Hand-over after the visit to a builder of service robots.

They put arm columns and small lifts on a driving base, for hospitals, laboratories and factory aisles. They need an omnidirectional mobile robot chassis: it travels in any direction without turning its body, and turns on the spot. They fit their own shell. They expect to take 150 a year.

- Payload 100 kg, at 1.5 m/s on the level. Ramps up to 15%, where it must also stay put without power.
- Door thresholds and lift gaps up to 35 mm, taken slowly.
- At most 700 x 700 mm in plan and 370 mm high. At most 95 kg without payload, for their tail lift.
- The column stands no higher than 90 mm above the floor. Its foot is 220 mm wide and 260 mm long, with four M8 bolts in two rows 114 mm apart. Each row has two bolts 100 mm apart, and the right row sits 100 mm further back.
- 48 V. Robot and payload draw 240 W on average over an 8-hour shift. One person changes the batteries, lifting at most 15 kg at a time, and the robot stays on meanwhile.
- Their charging docks have two contacts 34 mm apart, 78 mm above the floor, behind the robot. An emergency stop must stay in reach there, and must work even if the computers hang.
- Their navigation kit: two scanners, 58 x 58 x 60 mm, each with four M3 threads on 34 x 34 mm; one forward depth camera, 90 x 25 x 30 mm, with two M3 threads 45 mm apart.
- Indoors, IP20 with the shell on.
- Cost: €15,000 to build, bought parts included, and no more than €25,000 for tooling.

# The design

**What the floor asks of each wheel**

At the limits, robot and payload weigh 195 kg. A 15% ramp pulls with 195 x 9.81 x 0.148 = 283 N. On a 130 mm wheel that is 71 N x 0.065 m = 4.6 N m for each of four wheels. 1.5 m/s is 220 rpm.

The column's bolts centre 132 mm ahead of the middle. With a wheelbase of 436 mm, the front wheels take (218 + 132) / 436 = 80% of the payload, 394 N each. With a quarter of the chassis, a front wheel carries about 630 N.

The hardest knock is a 35 mm edge. Taken camera first at 0.25 m/s, I estimate that it pushes a front axle back with 1.6 kN, still to be tested.

**Moving sideways over a lift gap**

| Choice | Taken | Alternative, and why it loses |
|---|---|---|
| Wheels | four, each steered and driven | Mecanum: sideways, its small rollers drop into a 35 mm gap |
| Driven wheels | four | Two, with castors: the ramp asks 9.2 N m of each, over the 7.2 of a 200 W drive |
| Payload | in a low bay | On top: the decks lie at 199 mm, against 90 allowed |
| Energy | two packs of 12 kg | One of 24 kg is too heavy, and leaves nothing on while it is changed |
| Frame | folded, welded sheet | 40 mm profiles and a 5 mm floor take all of the 45 mm between ground clearance and column, and the battery boxes still need sheet |

The modules stand in the corners, 468 mm apart across. The packs stand at both sides of the bay, which is 298 mm wide in front and 252 mm between the boxes. Power units and controller lie behind it.

**Keeping four wheels on the floor**

Each module slides on a vertical profile rail. Four springs stand round its steering axis, so the wheel's weight puts no tilting moment on the rail. Each spring gives 17.7 N/mm (2.5 mm wire, 19 mm outside, five active coils), 71 N/mm a corner. The payload sinks the front by 394 / 71 = 5.5 mm of the 10 mm of travel.

At the edge, the front carriage takes 1.6 kN x 47 mm = 75 N m; it is rated for 122.

A welded frame strays by 1 to 2 mm. So each module first hangs on four pins, whose heads centre it in its deck. Shims then fill the gap that is left to the wall.

**Steering without twisting a lead**

Scrubbing on the spot at a friction of 0.8, with the tyre's full 39 mm width on the floor, asks 630 x 0.8 x 0.010 = 5 N m. A flat hollow motor and a 50:1 strain wave set give 0.32 x 50 x 0.65 = 10 N m; the gear is rated 11.

A crossed roller bearing carries the fork. The axle lies 92 mm below it, so the edge loads it with 1.6 x (1 + 2 x 92 / 56.5) = 6.8 kN. The wheel's weight adds about 0.3, against 11.3 kN at rest.

The wheels steer +-135 degrees. Over the 57 mm cable tube, a lead would twist by 2,400 degrees a metre. A capsule slip ring takes the turn instead. Each motor phase has five 2 A rings, 10 A against 5.5 rated, and 20 A for 2 s against the peak of 19, which the driver holds for no longer than that.

**The drive inside the wheel**

Motor, brake and planetary gear lie on the axle, which keeps the module low. They give 0.64 x 12 x 0.94 = 7.2 N m, and 24.8 at peak; the reducer is rated 10 and 30. The two wheel bearings lie centrally under the tyre. The fork's single leg is 94 x 13 mm. Across the upper axle screws, bore and holes leave 46 mm of that width, and a front wheel's weight bends it with 630 x 39.5 / 1,290 = 19 MPa. The spring-applied brake holds 0.62 x 12 = 7.4 N m.

**Making 150 with hardly any tooling**

The tooling limit rules out press dies for the frame's fifteen different pieces. A cast fork would still need its bores, channel and threads machined, so it is milled from block. The tyre keeps a mould, because it must bond to its rim.

| Pieces | Material | Process, and what it asks |
|---|---|---|
| Frame, sensor brackets | S235, 3 to 5 mm | laser, press brake; frame welded; inside radius equals thickness |
| Pack cases | DC01, 1.5 and 3 mm | laser, press brake; case welded, lid screwed |
| Hatch cover, controller tray | 5052-H32, 3 mm | laser; flat, the hatch cover countersunk |
| Carriers, forks | 6061-T6 | milled from block; inside corners round enough for the cutter |
| Steering housing and cap, stub axle, end shield, fin cover, wheel hub, rim, drum, hub cap | 6061-T6 | turned, then milled or drilled |
| Steering hub and shaft, guide pins | C45 | turned, then drilled, milled or broached |
| Motor shaft, cable tube, encoder hub | stainless 303 | turned, then milled or drilled; the motor shaft's seats ground |
| Rail plates; shims | S235; DX51D | laser, plates then countersunk |
| Springs | spring steel | coiled, ends ground |
| Guide pads; well grommets | acetal; EPDM | laser, pads then milled |
| Tyres | TPU | moulded on the rim |
| Controller, driver and encoder boards | FR4 | etched, assembled |

Motors, gears, brakes, bearings, rail guides, slip rings, cells, connectors, power units, sensors and screws are bought.

**Power, leads and stopping**

A combiner joins the packs, so either comes out while the other feeds. Four driver boards hang under the bay floor, behind a hatch in the belly. The drive leads run from each steering cap through a coupler to their driver.

One stop button is on the rear wall and one faces up from the left rear deck. Either opens a safety relay, which cuts the drives' contactor and the brake coils' supply without asking a processor. The dock contacts stand 40 mm behind the rear wall and the stop button 32, so the dock can't press it.

**Order of building and service**

1. Weld and coat the frame.
2. Build each drive on its stub axle, push it into the fork, and add carrier, steering and cap.
3. Lift the module under its deck, put in the pins, shim and tighten. The rear wheels go on last.
4. Fit the electrics, plug in the leads, close the hatch, lower the packs.

Rim and tyre come off with six screws, and the gearing stays shut. The slip ring comes out from above, with the module in place; at two corners the scanner's bracket comes off first.

**Check against the brief**

| Target | Verdict |
|---|---|
| Any direction, turn on the spot | met: four driven wheels, +-135 degrees |
| 100 kg | springs, front rail and steering bearing met by the sums above; the rear rails' load at the edge is still to be worked out; frame, carriers and forks to be tested at the edge |
| 1.5 m/s | met: 2,645 rpm at a 3,000 rpm motor |
| 15% ramp, also unpowered | met: 4.6 N m against 7.2 driving and 7.4 braked |
| 35 mm threshold | missed until a speed monitor guards the slow run-up, and camera first only; whether that direction will do has to be asked of the buyer. The height isn't sure yet: the loaded nose stands 41.7 mm high and sinks by 4.5 x 512 / 436 = 5.3 mm at full bump, to 36.4. The tail sinks to 48 - 10 - 4.5 x 70 / 436 = 37.3 mm as the rear wheels drop off the edge. The lower edges of both end level with the belly plate for this; 3 mm lower, like the hatch cover, they would strike at 33.4 and 34.3 mm. But the nose has only 1.4 mm to spare, the frame strays by 1 to 2 mm, and the bump stops give under a knock. Longer bump stops, with their squeeze worked out, must win that back before release. The climb and the drop are to be tested |
| 35 mm gap | met: the wheel dips 2.4 mm |
| 700 x 700 x 370 mm | met: 622 long, 612 wide with the motor covers swinging out, 328 high, 336 with a pack's handle up |
| 95 kg | met: 85 kg |
| Column at 90 mm, its foot and bolts | met: 79 mm high; the bay is 252 mm wide for the foot's 220, its floor 328 mm long for 260, and the holes lie 114 and 100 mm apart, the right row 100 mm further back |
| 8 hours at 240 W | met with a third pack, swapped in during the shift: 3 x 48 V x 20 Ah / 240 W = 12 h when new. Two alone give 8.0 h, emptied fully, and miss it once aged |
| Packs of 15 kg at most, changed while on | 12 kg, met; the change itself to be tested |
| Dock, scanners, camera | met: contacts 34 mm apart and 78 mm up, scanner holes 34 x 34 mm, camera holes 45 mm apart |
| Stop without computers | met by the circuit; to be tested |
| Stop in reach at the dock | met: the deck's button faces up, 125 mm ahead of the rear wall; the buyer's shell must leave it free |
| IP20 | to be tested with the shell; bare, the controller lies open from above |
| Cost | not costed; parts and labour must be priced against €15,000, and tooling against €25,000, before release. Served by sheet without dies, milled forks and four like drives |

I accept these weak spots, save where I name a change:
- The two packs on board have no reserve for ageing. So each robot comes with a third, charged pack to swap in when they run low: 12 h when new, and still 8 h at two thirds of that capacity, for the price of one more pack and a charger for it, as the robot charges only the two it holds.
- Small wheels keep the chassis low, but need a slow run-up at 35 mm, and the controller must hold 0.25 m/s there. If it doesn't, the edge can throw robot and column over, so a speed monitor independent of it must open the safety relay; how that senses an edge in time has to be worked out.
- Shimming costs assembly time, but spares machining the welded frame.
- At full bump, the drive leads under the scanners' brackets pass them with 3.6 mm of air.

I haven't yet put the speed monitor and the longer bump stops into the model that follows. I won't release it before both are in.

design.py (build123d, millimetres) builds the pieces and their assembly, and ends with product, the parts list, where each made piece names the folder of its shop programs. Its other words: bodies: what moves as one, the first standing still; joins: how the copies of a body hold; joints: a tree, each at 0 in the pose drawn; stops: copies that meet at the end of a range; couples: gears, screws, belts and cables; rolls: how it runs on the floor; springs: their two ends; cables: drawn only; order: each copy with the way it comes from, and how far; show: about six seconds of the product at work; along: threaded on before the wire is fixed; carries: the load of its use; yearly: how many are made in a year; spec: the ratings, loads, sizes and flows of such a product; drives: what moves each axis; tools: tool points with their payload. Part 1 of 4:

FILE: design.py
"""Four-wheel steer-and-drive mobile base: welded steel frame, four sprung wheel modules, two lift-out packs.

x runs across, the camera looks to -y, z is up. The robot's left is +x."""

from math import cos, radians, sin, tan

from build123d import *


# ---------------------------------------------------------------- frame
HALF_WIDTH, FRONT, REAR = 300, -294, 288
TRACK, WHEELBASE = 468, 436
CLEARANCE = 45  # under the hatch and the battery boxes; nose and tail end level with the belly plate, to pass a 35 edge at full bump
BELLY_TOP, FLOOR_TOP, DECK_TOP = 52, 79, 199
DECK_T, BELLY_T, WALL_T = 5, 4, 3  # every bend has one thickness as its inside radius
BELLY_UNDER, DECK_UNDER, FLOOR_UNDER = BELLY_TOP - BELLY_T, DECK_TOP - DECK_T, FLOOR_TOP - DECK_T
BAY_HALF, BAY_NARROW = 149, 126
BAY_BEND_END, BAY_CORNER, CORNER_TAB, CORNER_TAB_TOP, CORNER_TAB_FALL = -152, -146, 30, 187, 10
DECK_CORNER_R = 50
FLOOR_END = 34
NOTCH_HALF, NOTCH_BACK = 54, -248
BOX_FRONT, BOX_REAR = -123, 138
BOX_SIDE_TOP, BOX_FRONT_TOP, BOX_INNER_TOP, BOX_BACK_TOP, BOX_BACK_LIP = 233, 282, 287, 293, 16
BOX_INSIDE, BOX_OUTSIDE = BAY_NARROW + WALL_T, HALF_WIDTH - WALL_T
BOX_X, BOX_Y = (BOX_INSIDE + BOX_OUTSIDE) / 2, (BOX_FRONT + BOX_REAR) / 2
REAR_BAY_HALF, SKIRT_UNDER, SKIRT_GAP, SKIRT_END, REAR_CORNER = 163, 164, 6, 247, 35
SKIRT_NOTCH_HALF, SKIRT_NOTCH_TOP = 48, 178  # over the rear carrier's arm
REAR_BEAM, WING_HALF, WING_UNDER, WING_SLOT, WING_SLOT_R = 28, 190, 104, (175, 143, 20, 7), 3
BULKHEAD_Y, BULKHEAD_TOP, BULKHEAD_BEAM = 66, 202, 28
WINDOW_HALF, WINDOW_TOP, ARCH_HALF, ARCH_TOP = 75, 180, 112, 86
TRAY_UNDER, TRAY_HALF, TRAY_END, LEDGE = 151, 124, 228, 24
TRAY_TOP = TRAY_UNDER + WALL_T
SIDE_WALL_Y = (BOX_REAR + REAR - WALL_T) / 2
SIDE_WALL_L = REAR - WALL_T - BOX_REAR
RIB_HALF, RIB_GATE_TOP, RIB_YS = 108, 69, (-244, FLOOR_END - BELLY_T)
RIB_GATES = [(0, 36), (-64, 58), (64, 58)]  # middle and width
HATCH_HALF, HATCH_FRONT, HATCH_REAR, HATCH_LAP, HATCH_R = 112, -200, 26, 16, 10

CLEAR = {2.5: 2.9, 3: 3.4, 4: 4.5, 5: 5.5, 6: 6.6, 8: 9, 12: 13.5}  # ISO 273 medium
WELDED_CLEAR = 4  # for M3 screws whose threads lie in different pieces of the welded frame
EDGE_BREAK = 0.3  # on the cut edges that a hand meets: tumbled, or chamfered where the piece is too long or too limp for the tumbler
SUNK_HEAD, DRILL_POINT = 2.24, 0.3  # ISO 10642 head and 118 degree point, in diameters


def polar(r, angle):
    return r * cos(radians(angle)), r * sin(radians(angle))


def circle_of(count, r, first=0):
    return [polar(r, first + 360 * k / count) for k in range(count)]


def corners_of(half_x, half_y, x=0, y=0):
    return [(x + i * half_x, y + j * half_y) for i in (-1, 1) for j in (-1, 1)]


def shifted(points, x, y, way=1):
    return [(x + way * u, y + way * v) for u, v in points]


PAYLOAD_HOLES = [(57, -232), (57, -132), (-57, -132), (-57, -32)]  # over closed M8 weld nuts
HATCH_SCREWS = [(i * (HATCH_HALF + HATCH_LAP / 2), y) for i in (-1, 1) for y in (-186, -86, 14)]
LEDGE_X, LEDGE_PITCH = 114, 55
TRAY_SCREWS = [(i * LEDGE_X, SIDE_WALL_Y - j * LEDGE_PITCH) for i in (-1, 1) for j in (0, 1)]
TRAY_HOLE, TRAY_SLOT = (57, 86), (-15, 160, 14, 116)
GLAND_D, GLAND_BORE = 18, 14  # split grommets in the box walls and the tray
PORT_D, PORT_BORE, PORT_Y, PORT_Z = 25, 20, 57, 110  # split grommets in the side walls; the holes pass the plugs
GROMMET_D, GROMMET_BORE = 12, 9.4  # split grommets in the front decks and the caps; the holes pass the plugs
CLIP_AXIS, COUPLER_AXIS, COUPLER_D, COUPLER_L = 4.5, 8, 11.5, 55
DRIVE_CABLE, STEER_CABLE, PACK_CABLE, FEED_CABLE, DATA_CABLE, THIN_CABLE, WIRE = 7, 5, 7, 5, 4, 3, 1.8
LOW_LANE_Z, HIGH_LANE_Z = 59.5, 69  # the cables' two levels under the bay floor
# A rubber block shuts the way from each front wheel well to the drivers. Its holes: y, z, cable
WELL_GROMMET_T, WELL_GROMMET_SQUEEZE, WELL_GROMMET_SLIT = 8, 0.3, 0.5
WELL_DRIVE_Y, WELL_STEER_Y, WELL_LIDAR_Y = BOX_FRONT - COUPLER_AXIS, -146, -139
WELL_HOLES = [(WELL_DRIVE_Y, LOW_LANE_Z, DRIVE_CABLE), (WELL_STEER_Y, LOW_LANE_Z, STEER_CABLE), (WELL_LIDAR_Y, HIGH_LANE_Z, DATA_CABLE)]

# ---------------------------------------------------------------- wheel module, about its steering axis; the motor lies to -x
WHEEL_D, TYRE_W, RIM_D, TYRE_CROWN = 130, 40, 114, 0.4
AXLE_Z = WHEEL_D / 2
DROOP, TRAVEL, STEER_RANGE, STEER_STOP = 2, 10, 135, 140  # from the empty robot's ride height
STEER_RATIO, DRIVE_RATIO = 50, 12
GUIDE_PINS = corners_of(41, 26)
DECK_BORE = 78
DRIVE_LEAD_X, DRIVE_LEAD_LEAN = 55, 2  # where the drive lead goes down through a front deck

FORK_TOP, HOOD_UNDER, HOOD_R, ARCH_R, LEG_OUT, LEG_IN = 148, 117, 47, 68, -46, -33
AXLE_BORE = 66
TOOLING_HOLE_D, TOOLING_HOLE_Z, TOOLING_HOLE_DEEP = 4, 124, 4  # in both flanks of the hood
CHANNEL_W, CHANNEL_FLOOR, CHANNEL_END, CHANNEL_R = 13, 136, 10, 6  # with the hub's funnel it passes the drive plug's insert, so that slip ring and lead are changed from above
BOSS_D, HUB_D, HUB_FLOOR, HUB_SCREW_SEAT, HUB_SCREW_BORE = 51, 45, 149, 160.5, 7.5
HUB_SCREWS, HUB_DOWEL = [polar(17.5, i * 90 + j * 50) for i in (-1, 1) for j in (-1, 0, 1)], (18, 0)  # either side of the channel
STOP_R, STOP_SLOT_W, STOP_SLOT_DEEP, STOP_PIN_D, STOP_PIN_L, DOWEL_D = 41, 7, 5, 6, 16, 4
UNDERSIZE, BEARING_PRESS = 0.02, 0.01  # of a reamer, where a dowel is pressed in, and of a bearing's bore
NIP = 0.1  # a seat stops this far short, so that the screws clamp the face that is meant

# Suspension: the carrier runs on a profile rail on the frame, and four springs stand round the steering axis between it and the deck.
# The 35 step is taken camera first at 0.25 m/s, which pushes a loaded front wheel back with 1.6 kN. The guide bears 2.2 kN there, the steering bearing 2.6 and the leg 5.6.
STEP_NEWTONS = 1600
# Wide miniature guide, size 15, with the long carriage: 13.4 kN, 122 N m in pitch and yaw and 299 in roll
RAIL_W, RAIL_H, RAIL_L, RAIL_THREAD = 42, 9.5, 100, 8
CARRIAGE_W, CARRIAGE_L, CARRIAGE_UNDER, GUIDE_H, CARRIAGE_THREAD, CARRIAGE_DROP = 60, 73.8, 3.4, 16, 4.2, 5
CARRIAGE_HEAD_SUNK = 1  # the heads lie under the leg's face, and the screws stop short of the blind threads' ends
RAIL_SCREW_X, RAIL_ROWS = 11.5, (-40, 0, 40)
RAIL_SCREWS, CARRIAGE_SCREWS = [(i * RAIL_SCREW_X, z) for i in (-1, 1) for z in RAIL_ROWS], corners_of(22.5, 17.5)
LOWER_CARRIAGE_SCREWS, UPPER_CARRIAGE_SCREWS = CARRIAGE_SCREWS[::2], CARRIAGE_SCREWS[1::2]
FRONT_RAIL_Z, REAR_RAIL_Z = 117, 98  # on the box's front wall, and on a plate on the side wall
FRONT_REACH, REAR_REACH = BOX_FRONT + WHEELBASE / 2, TRACK / 2 - BOX_INSIDE  # from the steering axis to that wall
# The welded frame strays by 1 to 2. The pins' heads centre the hanging module in its deck; then each screw is shimmed to the gap that is left, 0.5 to 3 in steps of 0.1.
# Along the wall the screws have 1.5 of play, and in the deck the pins have 1.25
SHIM_T, SHIM_W, SHIM_SLOT, SETTING_PLAY = 1.5, 20, 7, 1.5
RAIL_HOLE, PLATE_HOLE = 4 + 2 * SETTING_PLAY, 6 + 2 * SETTING_PLAY
# A rear rail is screwed to its plate on the bench. The plate is bolted on from the wheel well, past the carrier's leg and the wheel hub
PLATE_T, PLATE_HALF, PLATE_FOOT, PLATE_NOTCH_W, PLATE_NOTCH_DEEP, PLATE_SCREW_Y, PLATE_SCREW_ZS = 6, 62, 30, 30, 16, 53, (84, 135)
PLATE_SCREWS = [(i * PLATE_SCREW_Y, z - REAR_RAIL_Z) for z in PLATE_SCREW_ZS for i in (-1, 1)]  # about the rail's middle
# The leg thins to a toe where the fin cover swings past, and ends this far under the carriage's middle
FRONT_LEG_T, REAR_LEG_T, FRONT_LEG_HALF, REAR_LEG_HALF, LEG_FILLET = 7.5, 11.5, 48, 42, 3
TOE_T, FRONT_TOE_TOP, REAR_TOE_TOP, CARRIER_LEG_END = 5.5, 103, 97, 25
LEG_RIB_ROOT, LEG_RIB_TIP, LEG_RIB_H, LEG_RIB_R = 33, 41, 12, 10.5  # the front leg has a rib along each edge
RIB_SKIM = 1  # the upper countersinks run out into the ribs' fillets
CARRIER_UNDER, CARRIER_TOP, CARRIER_HALF_X, CARRIER_HALF_Y, CARRIER_SIDE, CARRIER_NOSE, CARRIER_R = 149, 165, 53, 48, 34, 20, 10
CARRIER_BORE, HOUSING_SCREWS = 62, corners_of(16, 39)
STOP_PINS = circle_of(2, STOP_R)  # a module takes the hole on its hub cap's side
# 17.7 N/mm each, 71 a corner: 100 kg in the bay sink the front by 5.5 and the rear by 1.4. They are solid at 18.5 of travel
SPRING_D, SPRING_WIRE, SPRING_COILS, SPRING_FREE = 19, 2.5, 5, 38.5
SPRING_POCKET, SPRING_SEAT, SPRING_SCALLOP, BUMP_STOP_D = 20, 158, 21, 13
SPRING_FITTED = DECK_UNDER - SPRING_SEAT
PIN_D, PIN_HEAD, PIN_HEAD_RIM, PIN_HOLE = 6.5, 11, 0.5, 9  # the heads lie in countersinks of the deck, which stop the rebound
PIN_SINK = PIN_HEAD + 2 * DROOP
PIN_THREAD, PIN_RELIEF_D, PIN_RELIEF_W, PIN_KEY, PIN_KEY_DEEP, PIN_BORE_DEEP = 8, 3.9, 1.5, 4, 2.2, 3

# Turned pieces: (diameter, z at which it begins) along the outside, the same along the bore, and the z of the far end.
STRUT_D, STRUT_TOP, CAP_TOP = 75, 215, 219
# The crossed roller lies in the carrier, where the housing's spigot, H7/g6, clamps it: 11.3 kN at rest, on a roller circle of 56.5
ROLLER_D, ROLLER_PITCH_D, ROLLER_Z, ROLLER_TOP = 70, 56.5, 152, 162
ROTOR_BEARING_D, ROTOR_BEARING_Z, STEER_STATOR_Z, STEER_STATOR_TOP = 27, 181, 192, 205
# The shaft's steel flange lies between the rotor's magnets and the two encoder rings, which stand 5 above them
SCREEN_D, SCREEN_Z, ENCODER_Z, ENCODER_TOP, MOTOR_RING, OUTPUT_RING = 42, 208, 210, 212, (34, 40), (22, 28)
READ_HEAD_Z, READ_HEAD_TOP = 212.6, 214.2
SNAP_RING_D, SNAP_RING_Z, SNAP_GROOVE_W = 28.2, ROTOR_BEARING_Z + 8, 1.1
# Flat strain wave set, size 17
SPLINE_D, SPLINE_Z, SPLINE_TOP, CUP_D, CUP_Z, CUP_BOSS_TOP, CUP_PILOT = 60, 173, 178, 43.2, 165, 168, 20
SPLINE_SCREWS, CUP_SCREWS = circle_of(6, 27), circle_of(6, 13)
WAVE_BORE, WAVE_FLAT = 20, 9.5
# A circlip in a recess of the wave generator holds it against the rotor's bearings; DIN 471
CIRCLIP_SEAT, CIRCLIP_T, CIRCLIP_GROOVE_D, CIRCLIP_GROOVE_W, CIRCLIP_ROOM, SHAFT_UNDER = 174.5, 1.2, 19, 1.3, 29, 171.7
HOUSING_UNDER, HOUSING_FLANGE_D, HOUSING_FLANGE = ROLLER_TOP, 94, 172
STEERING_HOUSING = ([(ROLLER_D - 0.04, HOUSING_UNDER), (HOUSING_FLANGE_D, CARRIER_TOP + NIP), (STRUT_D, HOUSING_FLANGE)],
                    [(CARRIER_BORE, HOUSING_UNDER), (SPLINE_D, SPLINE_Z), (46, SPLINE_TOP), (25, SPLINE_TOP + 1),
                     (ROTOR_BEARING_D - BEARING_PRESS, ROTOR_BEARING_Z), (54, STEER_STATOR_Z - 0.5), (60, STEER_STATOR_Z)], STRUT_TOP)
HUB_UNDER, HUB_TOP, HUB_FUNNEL, TUBE_D, TUBE_BORE, TUBE_Z, TUBE_TOP = HUB_FLOOR + NIP, CUP_Z + 2, 4, 16, 13, 161, 218
STEERING_HUB = ([(HUB_D - 0.05, HUB_UNDER), (HUB_D + 0.01, ROLLER_Z), (BOSS_D, ROLLER_TOP), (CUP_PILOT - 0.03, CUP_Z)],
                [(20, HUB_UNDER), (TUBE_BORE, TUBE_Z - 1), (TUBE_D, TUBE_Z)], HUB_TOP)
STEERING_SHAFT = ([(WAVE_BORE - 0.04, SHAFT_UNDER), (20.01, ROTOR_BEARING_Z), (22, SNAP_RING_Z), (29.95, STEER_STATOR_Z + 1), (34, STEER_STATOR_TOP), (SCREEN_D, SCREEN_Z),
                   (MOTOR_RING[0] - 0.05, ENCODER_Z)], [(TUBE_D + 1, SHAFT_UNDER), (OUTPUT_RING[1] + 2, SCREEN_Z - 1)], ENCODER_TOP)
CABLE_TUBE = ([(TUBE_D - 0.05, TUBE_Z)], [(TUBE_BORE, TUBE_Z)], TUBE_TOP)
# The output ring's hub rests on the tube's end, and a set screw holds it on a flat. Without it the housing lifts off the gear.
ENCODER_HUB = ([(OUTPUT_RING[1], SCREEN_Z), (OUTPUT_RING[0] - 0.05, ENCODER_Z)], [(TUBE_D, SCREEN_Z), (TUBE_BORE, TUBE_TOP)], TUBE_TOP + 1)
TUBE_EDGE, TUBE_FLAT, TUBE_FLAT_L, SET_SCREW_Z, SET_SCREW_L = 0.3, 7.5, 5, 216.3, 3
CAP_UNDER, CAP_EDGE, CAP_BORE, GROOVE_W = 213, 0.8, 22.3, 2
# A capsule slip ring in the cable tube takes the steering's turn, so that no lead twists. Its case hangs by its collar in a boss of the cap,
# where a set screw holds it on a flat. A silicone sleeve turns its rotor with the tube, and shuts the bore against dirt from the wheel
CAP_BOSS_D, CAP_ROOF, CAP_BOSS_TOP = 25, 219.5, 224.5
SLIP_RING_D, SLIP_RING_L, SLIP_COLLAR_D, SLIP_RING_TOP, SLIP_FLAT = 12.5, 52, 15, CAP_BOSS_TOP + 1, 5.7
SLIP_SCREW_Z, SLIP_SCREW_L = (CAP_ROOF + CAP_BOSS_TOP) / 2, 6
SLIP_RING_Z = SLIP_RING_TOP - SLIP_RING_L
SLIP_ROTOR_D, SLIP_ROTOR_Z, SLIP_CORE_D, SLIP_CORE_TOP = 9.4, SLIP_RING_Z - 10, 7, SLIP_RING_TOP - 12
SLEEVE_BORE, SLEEVE_D, SLEEVE_Z, SLEEVE_L = 9, 13.3, SLIP_ROTOR_Z + 2, 6  # 9 x 13 tube, which the rotor stretches to 13.3
CAP_DISC = [(59.9, CAP_UNDER), (STRUT_D, STRUT_TOP)]
STEERING_CAP = (CAP_DISC + [(CAP_BOSS_D, CAP_TOP)], [(57, CAP_UNDER), (CAP_BORE, STRUT_TOP), (SLIP_RING_D, CAP_ROOF)], CAP_BOSS_TOP)
CAP_SCREWS, READ_HEAD_SCREWS = circle_of(4, 33), circle_of(2, 24, 135)
SOCKET_X, SOCKET_W, SOCKET_L, PLUG_SEAT, PLUG_H = 20, 9, 28, 219.2, 7
STEER_PLUG, MOTOR_PLUG = (5, 11, 18, 15), (-9.5, 8, 8, 6)  # y, width and length of the plug, length of its stem
STATOR_LEAD_TURN = 220
STATOR_LEAD = polar(20.5, STATOR_LEAD_TURN)  # the stator's own lead comes up here and is plugged on top of the cap

# The drive's pieces lie along their own z, which is the module's x; their +x points down.
FIN_TIP, FIN_DEEP, FIN_PITCH, FIN_GAP, FIN_GAPS, FIN_L, FIN_EDGE = -64, 5, 9, 5, 8, 62, 4
COVER_D, COVER_SCREW_SEAT, COVER_SCALLOP = 82, -53, 10
COVER_BORE, COVER_FLOOR, COVER_NOTCH = 54, -57, 10  # the cover slides over the drive's socket, which stays on the leads
LEAD_X, DRIVE_PLUG_D, DRIVE_PLUG_Z, DRIVE_PLUG_TOP, DRIVE_PLUG_STEM = -52.5, 11, 108, 145, 7.5
AXLE_SCREW_R = 37.5
AXLE_SCREWS, AXLE_DOWEL = circle_of(4, AXLE_SCREW_R, 45), (40, 0)
SHIELD_SEAT, DRIVE_STATOR_Z, WALL_BEARING_Z, BRAKE_Z, AXLE_END, DRUM_SEAT, OUTPUT_Z, DRUM_END = -41, -40, -19, -12, 10, 16, 40, 48
FIN_COVER = ([(COVER_D, FIN_TIP), (AXLE_BORE - 0.1, LEG_OUT)], [(0, FIN_TIP), (COVER_BORE, COVER_FLOOR), (61.2, LEG_OUT - 0.3)], -44.3)
STUB_FLANGE = -22
STUB_AXLE = ([(AXLE_BORE - 0.3, -44), (AXLE_BORE - 0.08, SHIELD_SEAT), (92, LEG_IN), (70, STUB_FLANGE), (65.01, -AXLE_END)],
             [(61, -44), (60, SHIELD_SEAT), (54, -20), (19 - BEARING_PRESS, WALL_BEARING_Z), (16, -14), (52, BRAKE_Z)], AXLE_END)
BRAKE_SCREWS, REDUCER_SCREWS = circle_of(3, 20), circle_of(8, 29.25, 22.5)
LEAD_GROOVE_W, LEAD_GROOVE_IN, LEAD_GROOVE_OUT = 6, 21, 32  # takes the brake's lead past the stator and through the wall
ENCODER_SEAT, ENCODER_BOARD_D, ENCODER_SCREWS = -49.5, 34, circle_of(2, 13.5, 90)
ENCODER_PLUG_R, ENCODER_PLUG_AXIS = 13.5, 1.5  # the mouth of the board's socket, which opens toward the rim
END_SHIELD = ([(ENCODER_BOARD_D, ENCODER_SEAT), (61.06, LEG_OUT)], [(20, ENCODER_SEAT), (16, -47.5), (19 - BEARING_PRESS, LEG_OUT - 0.2)], SHIELD_SEAT)
SHIELD_NOTCH_W, SHIELD_NOTCH_R = 10, 24  # open to the edge, for the stator's and the brake's leads
# The sun is bonded against a shoulder, at 1.8 MPa at the motor's peak. Its flat clocks it, and an E-clip keeps it there
SUN_BORE, SUN_FLAT, SUN_Z, SUN_END, SUN_GROOVE_D, SUN_GROOVE_W, SHAFT_END = 8, 3, 6, 18, 6, 0.8, 20
BRAKE_BORE, BRAKE_FLAT, SHAFT_FLAT_FROM, MAGNET_POCKET = 10, 4.5, -11, 1.5
MOTOR_SHAFT = ([(10.01, LEG_OUT), (12, SHIELD_SEAT), (19.96, -39), (23, -22), (12, -20), (10.01, WALL_BEARING_Z), (BRAKE_BORE - 0.04, -13), (SUN_BORE - 0.04, SUN_Z)], [], SHAFT_END)
LIP_SEAL_D, LIP_SEAL_Z, LIP_SEAL_END = 78, -17, -12
TYRE_KEY_D, TYRE_KEY_W, TYRE_PEG_D, TYRE_PEGS = 111, 6, 5, 12  # the tyre's pegs pass the torque, at 2 MPa at the drive's peak
DRUM_D, DRUM_FLANGE, DRUM_FLOOR, DRUM_SEAL_Z, DRUM_SEAL_GROOVE = 78, 19, 46, 12, 82.6
RIM_BORE, RIM_TOP = 104, 22  # rim and tyre slide off the wheel hub once six screws are out
RIM = ([(RIM_D, -TYRE_W / 2)], [(RIM_BORE, -TYRE_W / 2), (DRUM_D + 2, DRUM_FLANGE)], RIM_TOP)
# The wheel bearings have C3 play for their N7 seat, which stays tight to 60 C, and the drum's spigot clamps their outer rings
WHEEL_BEARING_D, WHEEL_BEARING_PRESS, RING_RELIEF_D, RING_RELIEF, WHEEL_HUB_END = 85, 0.04, 80, 0.5, DRUM_SEAT - NIP
WHEEL_HUB = ([(RIM_BORE - 0.06, LIP_SEAL_Z)], [(LIP_SEAL_D, LIP_SEAL_Z), (75, LIP_SEAL_END), (RING_RELIEF_D, -AXLE_END - RING_RELIEF),
                                               (WHEEL_BEARING_D - WHEEL_BEARING_PRESS, -AXLE_END)], WHEEL_HUB_END)
HUB_DRUM = ([(84.9, AXLE_END), (RIM_BORE - 0.4, DRUM_SEAT), (DRUM_D, DRUM_FLANGE)],
            [(RING_RELIEF_D, AXLE_END), (72, AXLE_END + RING_RELIEF), (56, 33), (20, OUTPUT_Z), (50, DRUM_FLOOR)], DRUM_END)
DRUM_SCREWS, OUTPUT_SCREWS, HUB_CAP_SCREWS = circle_of(6, 47, 30), circle_of(6, 15, 30), circle_of(4, 34.5, 0)
HUB_CAP_FLANGE = 51
HUB_CAP = ([(49.9, DRUM_FLOOR + 0.3), (DRUM_D, DRUM_END), (60, HUB_CAP_FLANGE)], [(44, DRUM_FLOOR + 0.3), (0, 52)], 55)

# ---------------------------------------------------------------- packs
PACK_W, PACK_L, PACK_H, PACK_Z, PACK_T, LID_T, LID_FLANGE = 165, 241, 223, BELLY_TOP + 20, 1.5, 3, 25
LID_SCREW_X, LID_SCREW_Z, LID_SCREW_HOLE, LID_PLAY = 35, 205, 3.6, 0.25
HANDLE_W, HANDLE_L, DISH_W, DISH_L, DISH_DEEP, DISH_R, HANDLE_T = 67, 105, 52, 88, 7, 10, 1.5
HANDLE_SCREWS = corners_of(28, 47)
BAIL_D, BAIL_HINGE, BAIL_GRIP, BAIL_L = 6, -21.4, 19, 70
BAIL_Z = -DISH_DEEP + HANDLE_T + BAIL_D / 2
PLUG_Y, PLUG_WINDOW, PLUG_SCREW_X = 106, (34, 16), 26
PACK_RESTS = corners_of(60, 85)
LATCH_Z, LATCH_PULL, LATCH_PIN, LATCH_BEVEL, LATCH_SLOT = 264, 5, 8, 7.5, (12, 10)  # the pack pushes the bevelled pin back on its way in
LATCH_NOSE, LATCH_SHOULDER, LATCH_KNOB = -8.5, 10.5, 15.5  # from the outer face of the box; set on the thread, bevel up
# Two pads on each end wall reach the box's mouth, and keep the pack off the latch's body and the key
PAD_X, PAD_W, PAD_H, PAD_T, PAD_Z, PAD_LEAD_IN, PAD_SUNK = 62, 24, 200, 6, 181, 5, 1
PAD_SCREW_ZS, PAD_RELIEF_D = (100, 186), 9  # both screws lie under the decks; the relief clears the tip of the lidar bracket's screw
# The wrong way round, the tongue on the pack's bottom lands on the key at the box's mouth
TONGUE_X, TONGUE_W, TONGUE_L, KEY_W, KEY_H, KEY_TOP = 30, 30, 5.5, 20, 72, 272
PACK_LEAD_Z = 64

# ---------------------------------------------------------------- sensors
LIDAR_SEAT, LIDAR_W, LIDAR_H = 268, 58, 60
FRONT_LIDAR, REAR_LIDAR = (255, -241), (-251, 255)
LIDAR_SCREWS = corners_of(17, 17)  # the lidar's M3 pattern
BRIDGE_IN, BRIDGE_OUT, BRIDGE_FRONT, BRIDGE_REAR, BRIDGE_LEG_END, BRIDGE_FOOT = 180, 284, -271, -211, -224, 15
BRIDGE_SCREWS = [(BRIDGE_IN - 9, -258), (BRIDGE_IN - 9, -223), (BRIDGE_OUT + 8, -240)]
SHELF_OUT, SHELF_REAR, SHELF_ARM, SHELF_STRAP, SHELF_LEG, SHELF_LEG_UNDER, SHELF_TAB_UNDER = -281, 284, 60, 35, 32, 177, 238
SHELF_SPACER = 12
SHELF_FLARE, SHELF_FLARE_Z = 12, 224  # the leg widens toward the shelf
SHELF_LEG_X = SHELF_SPACER - REAR_BAY_HALF
SHELF_FRONT = SHELF_REAR - SHELF_ARM
SHELF_LEG_SCREWS = [(SHELF_FRONT + SHELF_LEG / 2 + i * 8, 183) for i in (-1, 1)]
SHELF_TAB_X, SHELF_TAB_Z = (SHELF_OUT + 8, SHELF_OUT + SHELF_STRAP - 8), 247
LIDAR_PORT = 33
CAMERA_W, CAMERA_H, CAMERA_DEEP, CAMERA_FACE, CAMERA_Z, CAMERA_SCREW_X = 90, 25, 30, -293, 65, 22.5
CAMERA_BACK = CAMERA_FACE + CAMERA_DEEP
CAMERA_BRACKET_HALF, CAMERA_BRACKET_TOP, CAMERA_FOOT, CAMERA_LEAD_HOLE = 52, 78, 18, 14
CAMERA_FOOT_SCREWS = [(i * 38, CAMERA_BACK + 11) for i in (-1, 1)]

# ---------------------------------------------------------------- electrics
BOARD_T = 1.6
CONTROLLER_W, CONTROLLER_L, CONTROLLER_AT, CONTROLLER_POST = 124, 124, (57, 162), 30
CONTROLLER_HOLES = corners_of(57, 57) + [(-30, 0), (30, 0)]
# The drivers hang face down under the bay floor, so that every plug is reached through the hatch. The front ones have their
# motor sockets outward, the rear ones to the rear
DRIVER_W, DRIVER_L, DRIVER_POST, DRIVER_PHASE_Y, DRIVER_SIGNAL_Y, DRIVER_BUS_Y = 72, 90, 10, 20, 6, 24
FRONT_DRIVER, REAR_DRIVER = (70, WELL_DRIVE_Y - DRIVER_PHASE_Y), (64, -26)
DRIVER_HOLES = corners_of(31, 40)
CONTROLLER_SOCKET_PITCH = 13
CONTROLLER_SOCKETS = {name: CONTROLLER_SOCKET_PITCH * (k - 3.5) for k, name in enumerate(("inertial", "bus", "packs", "computer", "safety", "buttons", "sonars", "supply"))}
# Flanged units: centre, body length along the flange, width, height, turn, offset of the two screws
UNITS = {"combiner": ((0, 112), 110, 50, 30, 0, 14), "fuse": ((-92, 157), 36, 34, 26, 90, 0), "contactor": ((-38, 162), 44, 34, 44, 0, 0),
         "resistor": ((52, 162), 84, 46, 26, 0, 0), "converter 24": ((-64, 212), 52, 46, 28, 0, 0), "converter 12": ((64, 212), 52, 46, 28, 0, 0),
         "relay": ((0, 215), 23, 56, 66, 0, 0), "precharge": ((-58, 247), 40, 20, 20, 0, 0), "imu": ((-12, 84), 26, 22, 11, 0, 0),
         "computer": ((-66, 161), 100, 80, 38, 90, 0), "router": ((60, 161), 76, 44, 23, 90, 0),
         "socket": ((0, 0), 40, 24, 18, 0, 0)}
EAR, EAR_T = 12, 3
BELLY_UNITS, TRAY_UNITS = ("combiner", "fuse", "contactor", "resistor", "converter 24", "converter 12", "relay", "precharge"), ("imu", "computer", "router")
# Rear wall, (x, z); standard 22 and 16 panel holes
LOW_ROW, MIDDLE_ROW, TOP_ROW = 78, 122, 156
STOP_AT, STOP_PORT_AT = (-90, MIDDLE_ROW), (34, MIDDLE_ROW)
BUTTONS_AT, DATA_PORTS_AT = [(x, MIDDLE_ROW) for x in (-50, -22, 6)], [(x, MIDDLE_ROW) for x in (66, 102)]
POWER_PORTS_AT, SONARS_AT = [(x, LOW_ROW) for x in (-102, 102)], [(x, LOW_ROW) for x in (-66, 66)]
DOCK_AT, DOCK_SCREW_X, DOCK_LEAD_HOLE = (0, LOW_ROW), 40, 16
SWITCH_AT, RELEASE_AT = (-90, TOP_ROW), (-50, TOP_ROW)
PANEL_22, PANEL_16 = [STOP_AT, *DATA_PORTS_AT, *POWER_PORTS_AT], [*BUTTONS_AT, STOP_PORT_AT, *SONARS_AT, SWITCH_AT, RELEASE_AT]
DECK_STOP_AT = (270, 163)  # the second stop button faces up from the left rear deck, and stays in reach at the dock
STOP_BEZEL, STOP_HEIGHT, STOP_STROKE, BARREL = 14, 32, 4, 30
DOCK_T, DOCK_SCREW_SEAT, DOCK_PADS = 38, 7, (-17, 17)  # the contacts stand furthest back, so that the dock doesn't press the stop


def unit_screws(name):
    (x, y), length, _, _, turn, offset = UNITS[name]
    reach = length / 2 + EAR / 2
    return [(x - offset, y + i * reach) if turn else (x + i * reach, y + offset) for i in (-1, 1)]


BELLY_UNIT_SCREWS = [p for name in BELLY_UNITS for p in unit_screws(name)] + [p for i in (-1, 1) for p in shifted(unit_screws("socket"), i * BOX_X, BOX_Y + PLUG_Y)]
TRAY_UNIT_SCREWS = [p for name in TRAY_UNITS for p in unit_screws(name)]
REST_HOLES = [p for i in (-1, 1) for p in shifted(PACK_RESTS, i * BOX_X, BOX_Y)]
DRIVERS_AT = [(i * x, y) for x, y in (FRONT_DRIVER, REAR_DRIVER) for i in (-1, 1)]
DRIVER_POSTS = [p for k, at in enumerate(DRIVERS_AT) for p in shifted([hole if k < 2 else hole[::-1] for hole in DRIVER_HOLES], *at)]
CONTROLLER_POSTS = shifted(CONTROLLER_HOLES, *CONTROLLER_AT)
# Name, steering axis and sense of each module: the front left and the rear right one stand half a turn round, so that both rear wheels slide off outward.
MODULES = [("front right", -TRACK / 2, -WHEELBASE / 2, 1), ("front left", TRACK / 2, -WHEELBASE / 2, -1),
           ("rear right", -TRACK / 2, WHEELBASE / 2, -1), ("rear left", TRACK / 2, WHEELBASE / 2, 1)]
DECK_LEADS = [(i * (TRACK / 2 + DRIVE_LEAD_X), DRIVE_LEAD_LEAN - WHEELBASE / 2) for i in (-1, 1)]


def on_deck(k, points):
    return shifted(points, *MODULES[k][1:])


# ---------------------------------------------------------------- features
CUT = Mode.SUBTRACT
ON_BASE = (Align.CENTER, Align.CENTER, Align.MIN)
ACROSS_X = Plane.YZ  # points are (y, z)
ACROSS_Y = Plane(origin=(0, 0, 0), x_dir=(1, 0, 0), z_dir=(0, -1, 0))  # points are (x, z); heights run to -y


def profile(corners, plane=Plane.XY):
    """A polygon; a corner's third number is its radius."""
    with BuildSketch(plane) as sketch:
        Polygon(*[c[:2] for c in corners], align=None)
        for corner in corners:
            if len(corner) > 2:
                fillet(sketch.vertices().sort_by_distance((*corner[:2], 0))[0], corner[2])
    return sketch.sketch


def prism(corners, low, high, plane=Plane.XY, mode=Mode.ADD):
    extrude(profile(corners, plane.offset(low)), amount=high - low, dir=plane.z_dir, mode=mode)


def oblong(u0, u1, v0, v1, r=0):
    return [(u, v, r) if r else (u, v) for u, v in ((u0, v0), (u1, v0), (u1, v1), (u0, v1))]


def centred(length, width, r=0, u=0, v=0):
    return oblong(u - length / 2, u + length / 2, v - width / 2, v + width / 2, r)


def symmetric(half):
    return half + [(-c[0], *c[1:]) for c in reversed(half)]


def folded(middle, t):
    """The section of sheet bent along a middle line."""
    points = [Vector(*p) for p in middle]
    ways = [(b - a).normalized() for a, b in zip(points, points[1:])]
    sides = []
    for side in (1, -1):
        row = []
        for k, point in enumerate(points):
            before, after = ways[max(k - 1, 0)], ways[min(k, len(ways) - 1)]
            mean = (before + after) / (1 + before.dot(after))
            at = point + Vector(-mean.Y, mean.X) * side * t / 2
            turn = before.cross(after).Z * side
            row.append((at.X, at.Y) if abs(turn) < 1e-9 else (at.X, at.Y, t if turn > 0 else 2 * t))
        sides.append(row)
    return sides[0] + sides[1][::-1]


def pegs(points, d, low, high, plane=Plane.XY, mode=Mode.ADD):
    with Locations(*[plane.location * Pos(*p, min(low, high)) for p in points]):
        Cylinder(d / 2, abs(high - low), align=ON_BASE, mode=mode)


def holes(points, d, low, high, plane=Plane.XY):
    pegs(points, d, low, high, plane, CUT)


def coned_holes(points, d, mouth, face, back, plane=Plane.XY):
    holes(points, d, face, back, plane)
    flip = Rot(180 if back < face else 0, 0, 0)
    with Locations(*[plane.location * Pos(*p, face) * flip for p in points]):
        Cone(mouth / 2, d / 2, (mouth - d) / 2, align=ON_BASE, mode=CUT)


def sunk_holes(points, size, face, back, plane=Plane.XY, under=0):
    """Clearance holes with 90 degree seats for ISO 10642 heads, which lie flush or so far under the face."""
    coned_holes(points, CLEAR[size], SUNK_HEAD * size + 2 * under, face, back, plane)


def stepped(steps, end, outward, edge, first_edge=None, last_edge=None):
    """One side of a turned section as (radius, z), with a lead-in chamfer on every outer corner."""
    zs = [z for _, z in steps] + [end]
    points = []
    for k, (d, _) in enumerate(steps):
        for z, other, way in ((zs[k], k - 1, 1), (zs[k + 1], k + 1, -1)):
            at_end = not 0 <= other < len(steps)
            rise = 9 if at_end else outward * (d - steps[other][0]) / 2
            size = min(edge, rise * 0.4, (zs[k + 1] - zs[k]) * 0.3) if d and rise > 0.3 else 0
            if at_end:
                size = (first_edge if way > 0 else last_edge) or size
            corner = [(d / 2 - outward * size, z), (d / 2, z + way * size)] if size else [(d / 2, z)]
            points += corner[::way]
    return points


def section(shape, edge=0.5, first_edge=None, last_edge=None, funnel=None):
    outside, bore, end = shape
    return stepped(outside, end, 1, edge, first_edge, last_edge), stepped(bore or [(0, outside[0][1])], end, -1, edge, funnel)


def turned(shape, edge=0.5, first_edge=None, last_edge=None, funnel=None):
    outside, bore = section(shape, edge, first_edge, last_edge, funnel)
    spun(outside + bore[::-1])


def spun(corners, mode=Mode.ADD):
    revolve(profile(corners, Plane.XZ), Axis.Z, mode=mode)


def ring(bore, outside, low, high, mode=Mode.ADD):
    spun(oblong(bore / 2, outside / 2, low, high), mode)


def hexagon(across, low, high, mode=Mode.ADD):
    prism(circle_of(6, across / 2 / cos(radians(30))), low, high, mode=mode)


CENTRE = [(0, 0)]


# ---------------------------------------------------------------- frame pieces
BELLY_OUTLINE = symmetric([(BAY_HALF, FRONT + DECK_T), (BAY_HALF, BOX_FRONT + WALL_T), (BOX_OUTSIDE, BOX_FRONT + WALL_T),
                           (BOX_OUTSIDE, BOX_REAR), (BOX_INSIDE, BOX_REAR), (BOX_INSIDE, REAR - WALL_T)])


def make_belly_plate():
    with BuildPart() as plate:
        prism(BELLY_OUTLINE, BELLY_UNDER, BELLY_TOP)
        prism(oblong(-HATCH_HALF, HATCH_HALF, HATCH_FRONT, HATCH_REAR, HATCH_R), BELLY_UNDER, BELLY_TOP, mode=CUT)
        holes(HATCH_SCREWS + BELLY_UNIT_SCREWS + CAMERA_FOOT_SCREWS, 3, BELLY_UNDER, BELLY_TOP)
        holes(REST_HOLES, 4, BELLY_UNDER, BELLY_TOP)
    return plate.part


def make_bay_floor():
    middle, lip = FLOOR_TOP - DECK_T / 2, FRONT + DECK_T / 2
    with BuildPart() as floor:
        prism(folded([(lip, BELLY_UNDER), (lip, middle), (FLOOR_END, middle)], DECK_T), -BAY_HALF, BAY_HALF, ACROSS_X)
        prism(symmetric([(BAY_HALF, FRONT), (BAY_HALF, BOX_FRONT), (BAY_NARROW, BOX_FRONT, 2 * WALL_T), (BAY_NARROW, FLOOR_END)]), BELLY_UNDER, FLOOR_TOP, mode=Mode.INTERSECT)
        prism(oblong(-NOTCH_HALF, NOTCH_HALF, FRONT, NOTCH_BACK), BELLY_TOP, FLOOR_TOP, mode=CUT)
        holes(PAYLOAD_HOLES, CLEAR[8], FLOOR_UNDER, FLOOR_TOP)
    return floor.part


def make_floor_rib():
    with BuildPart() as rib:
        prism(oblong(-RIB_HALF, RIB_HALF, 0, FLOOR_UNDER - BELLY_TOP), 0, BELLY_T)
        for x, width in RIB_GATES:
            prism(centred(width, 2 * (RIB_GATE_TOP - BELLY_TOP), 3, x, 0), 0, BELLY_T, mode=CUT)
    return rib.part


def make_well_grommet():
    """Each lead goes in through a slit; x is the robot's y, and y its z."""
    front, rear, low, high = BAY_BEND_END - WELL_GROMMET_SQUEEZE, BOX_FRONT + WELL_GROMMET_SQUEEZE, BELLY_TOP - WELL_GROMMET_SQUEEZE, FLOOR_UNDER + WELL_GROMMET_SQUEEZE
    with BuildPart() as grommet:
        prism(oblong(front, rear, low, high, 0.5), 0, WELL_GROMMET_T)
        for y, z, d in WELL_HOLES:
            holes([(y, z)], d, 0, WELL_GROMMET_T)
            prism(oblong(y - WELL_GROMMET_SLIT / 2, y + WELL_GROMMET_SLIT / 2, z, low if z == LOW_LANE_Z else high), 0, WELL_GROMMET_T, mode=CUT)
    return grommet.part


def module_seat(k):
    holes(on_deck(k, CENTRE), DECK_BORE, DECK_UNDER, DECK_TOP)
    coned_holes(on_deck(k, GUIDE_PINS), PIN_HOLE, PIN_SINK, DECK_TOP, DECK_UNDER)
    if k < len(DECK_LEADS):
        holes([DECK_LEADS[k]], GROMMET_D, DECK_UNDER, DECK_TOP)


def front_deck_blank():
    """The left front deck, folded down as the bay's wall, whose end turns in to the battery box."""
    wall, top, flat = BAY_HALF + DECK_T / 2, DECK_TOP - DECK_T / 2, BAY_HALF + 2 * DECK_T
    run = polar(CORNER_TAB, 135)
    with BuildPart() as deck:
        prism(folded([(wall, BAY_BEND_END), (wall, BAY_CORNER), (wall + run[0], BAY_CORNER + run[1])], DECK_T), FLOOR_TOP, CORNER_TAB_TOP)
        tab = Plane(origin=(wall, BAY_CORNER, 0), x_dir=(*run, 0), z_dir=(1, 1, 0))
        prism([(2 * DECK_T, CORNER_TAB_TOP), (CORNER_TAB, CORNER_TAB_TOP - CORNER_TAB_FALL), (CORNER_TAB, CORNER_TAB_TOP)], -DECK_T, DECK_T, tab, CUT)
        prism(folded([(wall, BELLY_UNDER), (wall, top), (flat + DECK_T, top)], DECK_T), -BAY_BEND_END, -FRONT, ACROSS_Y)
        prism([(flat, FRONT), (HALF_WIDTH, FRONT, DECK_CORNER_R), (HALF_WIDTH, BOX_FRONT), (flat + DECK_T, BOX_FRONT),
               (flat + DECK_T, BAY_BEND_END), (flat, BAY_BEND_END)], DECK_UNDER, DECK_TOP)
    return deck.part


def make_front_deck_left():
    with BuildPart() as deck:
        add(front_deck_blank())
        module_seat(1)
        holes(BRIDGE_SCREWS, 4, DECK_UNDER, DECK_TOP)
    return deck.part


def make_front_deck_right():
    with BuildPart() as deck:
        add(front_deck_blank())
        mirror(about=Plane.YZ, mode=Mode.REPLACE)
        module_seat(0)
    return deck.part


def rear_deck_blank():
    inner, outer, top, flat = REAR_BAY_HALF + DECK_T / 2, HALF_WIDTH - DECK_T / 2, DECK_TOP - DECK_T / 2, HALF_WIDTH - 2 * DECK_T
    with BuildPart() as deck:
        prism(folded([(inner, SKIRT_UNDER), (inner, top), (outer, top), (outer, SKIRT_UNDER)], DECK_T), -REAR, -BOX_REAR, ACROSS_Y)
        prism([(HALF_WIDTH, SKIRT_END), (HALF_WIDTH, REAR), (flat - REAR_CORNER, REAR), (flat, REAR - REAR_CORNER), (flat, SKIRT_END)], SKIRT_UNDER, DECK_TOP, mode=CUT)
        prism(oblong(flat, HALF_WIDTH, BOX_REAR, BOX_REAR + SKIRT_GAP), SKIRT_UNDER, DECK_TOP, mode=CUT)
        prism(centred(2 * SKIRT_NOTCH_HALF, 2 * (SKIRT_NOTCH_TOP - SKIRT_UNDER), 3, WHEELBASE / 2, SKIRT_UNDER), REAR_BAY_HALF, REAR_BAY_HALF + DECK_T, ACROSS_X, CUT)
    return deck.part


def make_rear_deck_left():
    with BuildPart() as deck:
        add(rear_deck_blank())
        module_seat(3)
        holes([DECK_STOP_AT], 22.3, DECK_UNDER, DECK_TOP)
    return deck.part

def make_rear_deck_right():
    with BuildPart() as deck:
        add(rear_deck_blank())
        mirror(about=Plane.YZ, mode=Mode.REPLACE)
        module_seat(2)
        holes(SHELF_LEG_SCREWS, 4, -REAR_BAY_HALF - DECK_T, -REAR_BAY_HALF, ACROSS_X)
    return deck.part


PAD_SCREWS = [(i * PAD_X, z) for i in (-1, 1) for z in PAD_SCREW_ZS]  # about the middle of a box


def make_box_wall_left():
    """Inner and front wall of a battery box."""
    inner, front = BAY_NARROW + WALL_T / 2, BOX_FRONT + WALL_T / 2
    with BuildPart() as wall:
        prism(folded([(inner, BOX_REAR), (inner, front), (BOX_OUTSIDE, front)], WALL_T), BELLY_TOP, BOX_FRONT_TOP)
        prism(oblong(BAY_NARROW, BOX_INSIDE, BOX_FRONT + 3 * WALL_T, BOX_REAR), BOX_FRONT_TOP, BOX_INNER_TOP)
        prism(oblong(BAY_HALF, BOX_OUTSIDE, BOX_FRONT, BOX_FRONT + WALL_T), CLEARANCE, BELLY_TOP)
        holes(shifted(PAD_SCREWS, BOX_X, 0), 3, -BOX_FRONT - WALL_T, -BOX_FRONT, ACROSS_Y)
        holes(shifted(RAIL_SCREWS, TRACK / 2, FRONT_RAIL_Z), RAIL_HOLE, -BOX_FRONT - WALL_T, -BOX_FRONT, ACROSS_Y)
        holes([(BOX_Y + PLUG_Y, PACK_LEAD_Z)], GLAND_D, BAY_NARROW, BOX_INSIDE, ACROSS_X)
    return wall.part


def make_box_wall_right():
    with BuildPart() as wall:
        add(make_box_wall_left())
        mirror(about=Plane.YZ, mode=Mode.REPLACE)
    return wall.part


BOX_BACK_SCREWS = PAD_SCREWS + [(x + BOX_X, SHELF_TAB_Z) for x in SHELF_TAB_X]


def make_box_back():
    middle, top, half = BOX_REAR - WALL_T / 2, BOX_BACK_TOP - WALL_T / 2, (BOX_OUTSIDE - BOX_INSIDE) / 2
    with BuildPart() as back:
        prism(folded([(middle, BELLY_TOP), (middle, top), (BOX_REAR - WALL_T + BOX_BACK_LIP, top)], WALL_T), -half, half, ACROSS_X)
        holes(BOX_BACK_SCREWS, 3, -BOX_REAR, WALL_T - BOX_REAR, ACROSS_Y)
        holes([(0, LATCH_Z)], CLEAR[12], -BOX_REAR, WALL_T - BOX_REAR, ACROSS_Y)
    return back.part


def make_pack_key():
    with BuildPart() as key:
        prism(centred(KEY_W, KEY_H, 1), 0, DECK_T)
    return key.part


def make_box_side():
    half = (BOX_REAR - BOX_FRONT) / 2
    with BuildPart() as side:
        prism(oblong(-half, half, 0, BOX_SIDE_TOP - CLEARANCE, 1), 0, WALL_T)
    return side.part


def make_bulkhead():
    middle, top = BULKHEAD_Y + WALL_T / 2, BULKHEAD_TOP - WALL_T / 2
    through = (-BULKHEAD_Y - WALL_T, -BULKHEAD_Y, ACROSS_Y, CUT)
    with BuildPart() as bulkhead:
        prism(folded([(middle, BELLY_TOP), (middle, top), (BULKHEAD_Y + BULKHEAD_BEAM, top)], WALL_T), -BAY_NARROW, BAY_NARROW, ACROSS_X)
        prism(oblong(-WINDOW_HALF, WINDOW_HALF, TRAY_UNDER, WINDOW_TOP, 3), *through)
        prism(symmetric([(ARCH_HALF, BELLY_TOP), (ARCH_HALF, ARCH_TOP, 8)]), *through)
    return bulkhead.part


def make_rear_wall():
    middle, top = REAR - WALL_T / 2, DECK_TOP - WALL_T / 2
    through = (-REAR, WALL_T - REAR, ACROSS_Y)
    with BuildPart() as wall:
        prism(folded([(middle, SKIRT_UNDER), (middle, top), (REAR - REAR_BEAM, top)], WALL_T), -REAR_BAY_HALF, REAR_BAY_HALF, ACROSS_X)
        prism(symmetric([(BOX_INSIDE, BELLY_UNDER), (WING_HALF, WING_UNDER), (WING_HALF, SKIRT_UNDER)]), *through)
        x, z, length, height = WING_SLOT
        for i in (-1, 1):
            prism(centred(length, height, WING_SLOT_R, i * x, z), *through, CUT)
        holes(PANEL_22, 22.3, *through)
        holes(PANEL_16, 16.2, *through)
        holes([DOCK_AT], DOCK_LEAD_HOLE, *through)
        holes(shifted([(-DOCK_SCREW_X, 0), (DOCK_SCREW_X, 0)], *DOCK_AT), 3, *through)
    return wall.part


LEDGE_HOLES = [(LEDGE_X, j * LEDGE_PITCH) for j in (-1, 0, 1)]
SIDE_PLATE_HOLES = [p for i in (-1, 1) for p in shifted(PLATE_SCREWS, i * (WHEELBASE / 2 - SIDE_WALL_Y), REAR_RAIL_Z)]  # one set for each side of the robot


def make_side_wall():
    middle, top = BAY_NARROW + WALL_T / 2, TRAY_UNDER - WALL_T / 2
    with BuildPart() as wall:
        prism(folded([(middle, BELLY_TOP), (middle, top), (BOX_INSIDE - LEDGE, top)], WALL_T), -SIDE_WALL_L / 2, SIDE_WALL_L / 2, ACROSS_Y)
        holes(LEDGE_HOLES, 3, TRAY_UNDER - WALL_T, TRAY_UNDER)
        holes([(-PORT_Y, PORT_Z), (PORT_Y, PORT_Z)], PORT_D, BAY_NARROW, BOX_INSIDE, ACROSS_X)  # the rear one lets in air
        holes(SIDE_PLATE_HOLES, CLEAR[6], BAY_NARROW, BOX_INSIDE, ACROSS_X)
    return wall.part


def make_hatch_cover():
    half = HATCH_HALF + HATCH_LAP
    with BuildPart() as cover:
        prism(oblong(-half, half, HATCH_FRONT - HATCH_LAP, HATCH_REAR + HATCH_LAP, 8), CLEARANCE, BELLY_UNDER)
        sunk_holes(HATCH_SCREWS, 3, CLEARANCE, BELLY_UNDER)
    return cover.part


def make_controller_tray():
    tongue, front = WINDOW_HALF - 5, BULKHEAD_Y + 2 * WALL_T
    x, y, width, length = TRAY_SLOT
    with BuildPart() as tray:
        prism(symmetric([(tongue, BULKHEAD_Y, 2), (tongue, front), (TRAY_HALF, front, 4), (TRAY_HALF, TRAY_END, 4)]), TRAY_UNDER, TRAY_TOP)
        prism(centred(width, length, 5, x, y), TRAY_UNDER, TRAY_TOP, mode=CUT)
        holes([TRAY_HOLE], GLAND_D, TRAY_UNDER, TRAY_TOP)
        holes(TRAY_SCREWS, WELDED_CLEAR, TRAY_UNDER, TRAY_TOP)
        holes(TRAY_UNIT_SCREWS + CONTROLLER_POSTS, 3, TRAY_UNDER, TRAY_TOP)
    return tray.part


CAMERA_SCREWS, CAMERA_LEAD_AT = [(-CAMERA_SCREW_X, CAMERA_Z), (CAMERA_SCREW_X, CAMERA_Z)], (0, CAMERA_Z + 2)


def make_camera_bracket():
    middle, foot = CAMERA_BACK + WALL_T / 2, BELLY_TOP + WALL_T / 2
    through = (-CAMERA_BACK - WALL_T, -CAMERA_BACK, ACROSS_Y)
    with BuildPart() as bracket:
        prism(folded([(middle, CAMERA_BRACKET_TOP), (middle, foot), (CAMERA_BACK + CAMERA_FOOT - 2, foot)], WALL_T), -CAMERA_BRACKET_HALF, CAMERA_BRACKET_HALF, ACROSS_X)
        holes(CAMERA_SCREWS, CLEAR[3], *through)
        holes([CAMERA_LEAD_AT], CAMERA_LEAD_HOLE, *through)
        holes(CAMERA_FOOT_SCREWS, CLEAR[3], BELLY_TOP, BELLY_TOP + WALL_T)
    return bracket.part


def make_front_lidar_bracket():
    """A bridge over the steering cap."""
    inner, outer, foot, top = BRIDGE_IN + WALL_T / 2, BRIDGE_OUT - WALL_T / 2, DECK_TOP + WALL_T / 2, LIDAR_SEAT - WALL_T / 2
    toe = BRIDGE_OUT + BRIDGE_FOOT
    with BuildPart() as bracket:
        prism(folded([(BRIDGE_IN - BRIDGE_FOOT, foot), (inner, foot), (inner, top), (outer, top), (outer, foot), (toe, foot)], WALL_T), -BRIDGE_REAR, -BRIDGE_FRONT, ACROSS_Y)
        prism(oblong(BRIDGE_OUT - WALL_T, toe, BRIDGE_LEG_END, BRIDGE_REAR), DECK_TOP, LIDAR_SEAT - 4 * WALL_T, mode=CUT)
        prism([(toe, BRIDGE_FRONT), (toe, BRIDGE_FRONT + 14), (toe - 5, BRIDGE_FRONT)], DECK_TOP, DECK_TOP + WALL_T, mode=CUT)
        holes(BRIDGE_SCREWS, CLEAR[4], DECK_TOP, DECK_TOP + WALL_T)
        holes(shifted(LIDAR_SCREWS, *FRONT_LIDAR), CLEAR[3], LIDAR_SEAT - WALL_T, LIDAR_SEAT)
    return bracket.part


def make_rear_lidar_bracket():
    """An L-shaped shelf: one arm goes down to the deck's skirt, the other narrows to a strap and goes to the battery box."""
    leg, tab, top = SHELF_LEG_X + WALL_T / 2, BOX_REAR + WALL_T / 2, LIDAR_SEAT - WALL_T / 2
    leg_root, tab_root, strap = SHELF_LEG_X - WALL_T, BOX_REAR + 2 * WALL_T, SHELF_OUT + SHELF_STRAP
    flange, leg_back = LIDAR_SEAT - 6 * WALL_T, SHELF_FRONT + SHELF_LEG
    with BuildPart() as bracket:
        prism([(SHELF_OUT, tab_root), (strap, tab_root), (strap, SHELF_FRONT - SHELF_ARM + SHELF_STRAP), (SHELF_OUT + SHELF_ARM, SHELF_FRONT),
               (leg_root, SHELF_FRONT), (leg_root, SHELF_REAR), (SHELF_OUT, SHELF_REAR, 2)], LIDAR_SEAT - WALL_T, LIDAR_SEAT)
        prism(folded([(leg_root - WALL_T, top), (leg, top), (leg, SHELF_LEG_UNDER)], WALL_T), -SHELF_REAR, -SHELF_FRONT, ACROSS_Y)
        prism([(SHELF_REAR, flange), (leg_back + SHELF_FLARE, flange), (leg_back, SHELF_FLARE_Z), (leg_back, SHELF_LEG_UNDER), (SHELF_REAR, SHELF_LEG_UNDER)],
              SHELF_LEG_X, SHELF_LEG_X + WALL_T, ACROSS_X, CUT)
        prism(folded([(tab_root + WALL_T, top), (tab, top), (tab, SHELF_TAB_UNDER)], WALL_T), SHELF_OUT, strap, ACROSS_X)
        holes(SHELF_LEG_SCREWS, CLEAR[4], SHELF_LEG_X, SHELF_LEG_X + WALL_T, ACROSS_X)
        holes([(x, SHELF_TAB_Z) for x in SHELF_TAB_X], WELDED_CLEAR, -BOX_REAR - WALL_T, -BOX_REAR, ACROSS_Y)
        holes(shifted(LIDAR_SCREWS, *REAR_LIDAR), CLEAR[3], LIDAR_SEAT - WALL_T, LIDAR_SEAT)
    return bracket.part


PAD_OUTLINE, PAD_HOLES = centred(PAD_W, PAD_H, 8), [(0, z - PAD_Z) for z in PAD_SCREW_ZS]


def make_guide_pad():
    with BuildPart() as pad:
        prism(PAD_OUTLINE, 0, PAD_T)
        chamfer(pad.edges().group_by(Axis.Z)[-1], PAD_LEAD_IN)
        sunk_holes(PAD_HOLES, 3, PAD_T, 0, under=PAD_SUNK)
        holes([(0, SHELF_TAB_Z - PAD_Z)], PAD_RELIEF_D, 0, PAD_T)
    return pad.part


# ---------------------------------------------------------------- pack pieces
LID_SCREWS = [(-LID_SCREW_X, LID_SCREW_Z), (LID_SCREW_X, LID_SCREW_Z)]
LID_END = PACK_L / 2 - PACK_T - LID_PLAY
PLUG_SCREWS = [(-PLUG_SCREW_X, PLUG_Y), (PLUG_SCREW_X, PLUG_Y)]


def make_pack_bottom():
    with BuildPart() as bottom:
        prism(centred(PACK_W, PACK_L, 2 * PACK_T), 0, PACK_T)
        prism(centred(TONGUE_W, 2 * TONGUE_L, 2, TONGUE_X, PACK_L / 2), 0, PACK_T)
        prism(centred(*PLUG_WINDOW, 2, 0, PLUG_Y), 0, PACK_T, mode=CUT)
        holes(PLUG_SCREWS, CLEAR[4], 0, PACK_T)
    return bottom.part


def make_pack_wall():
    """One side and one end; two of them, half a turn apart, close the case."""
    side, end = (PACK_W - PACK_T) / 2, (PACK_L - PACK_T) / 2
    with BuildPart() as wall:
        prism(folded([(side, -PACK_L / 2), (side, end), (PACK_T - PACK_W / 2, end)], PACK_T), PACK_T, PACK_H - LID_T)
        holes(LID_SCREWS, LID_SCREW_HOLE, -PACK_L / 2, 0, ACROSS_Y)
        prism(centred(*LATCH_SLOT, 2, 0, LATCH_Z - PACK_Z), -PACK_L / 2, 0, ACROSS_Y, CUT)
    return wall.part
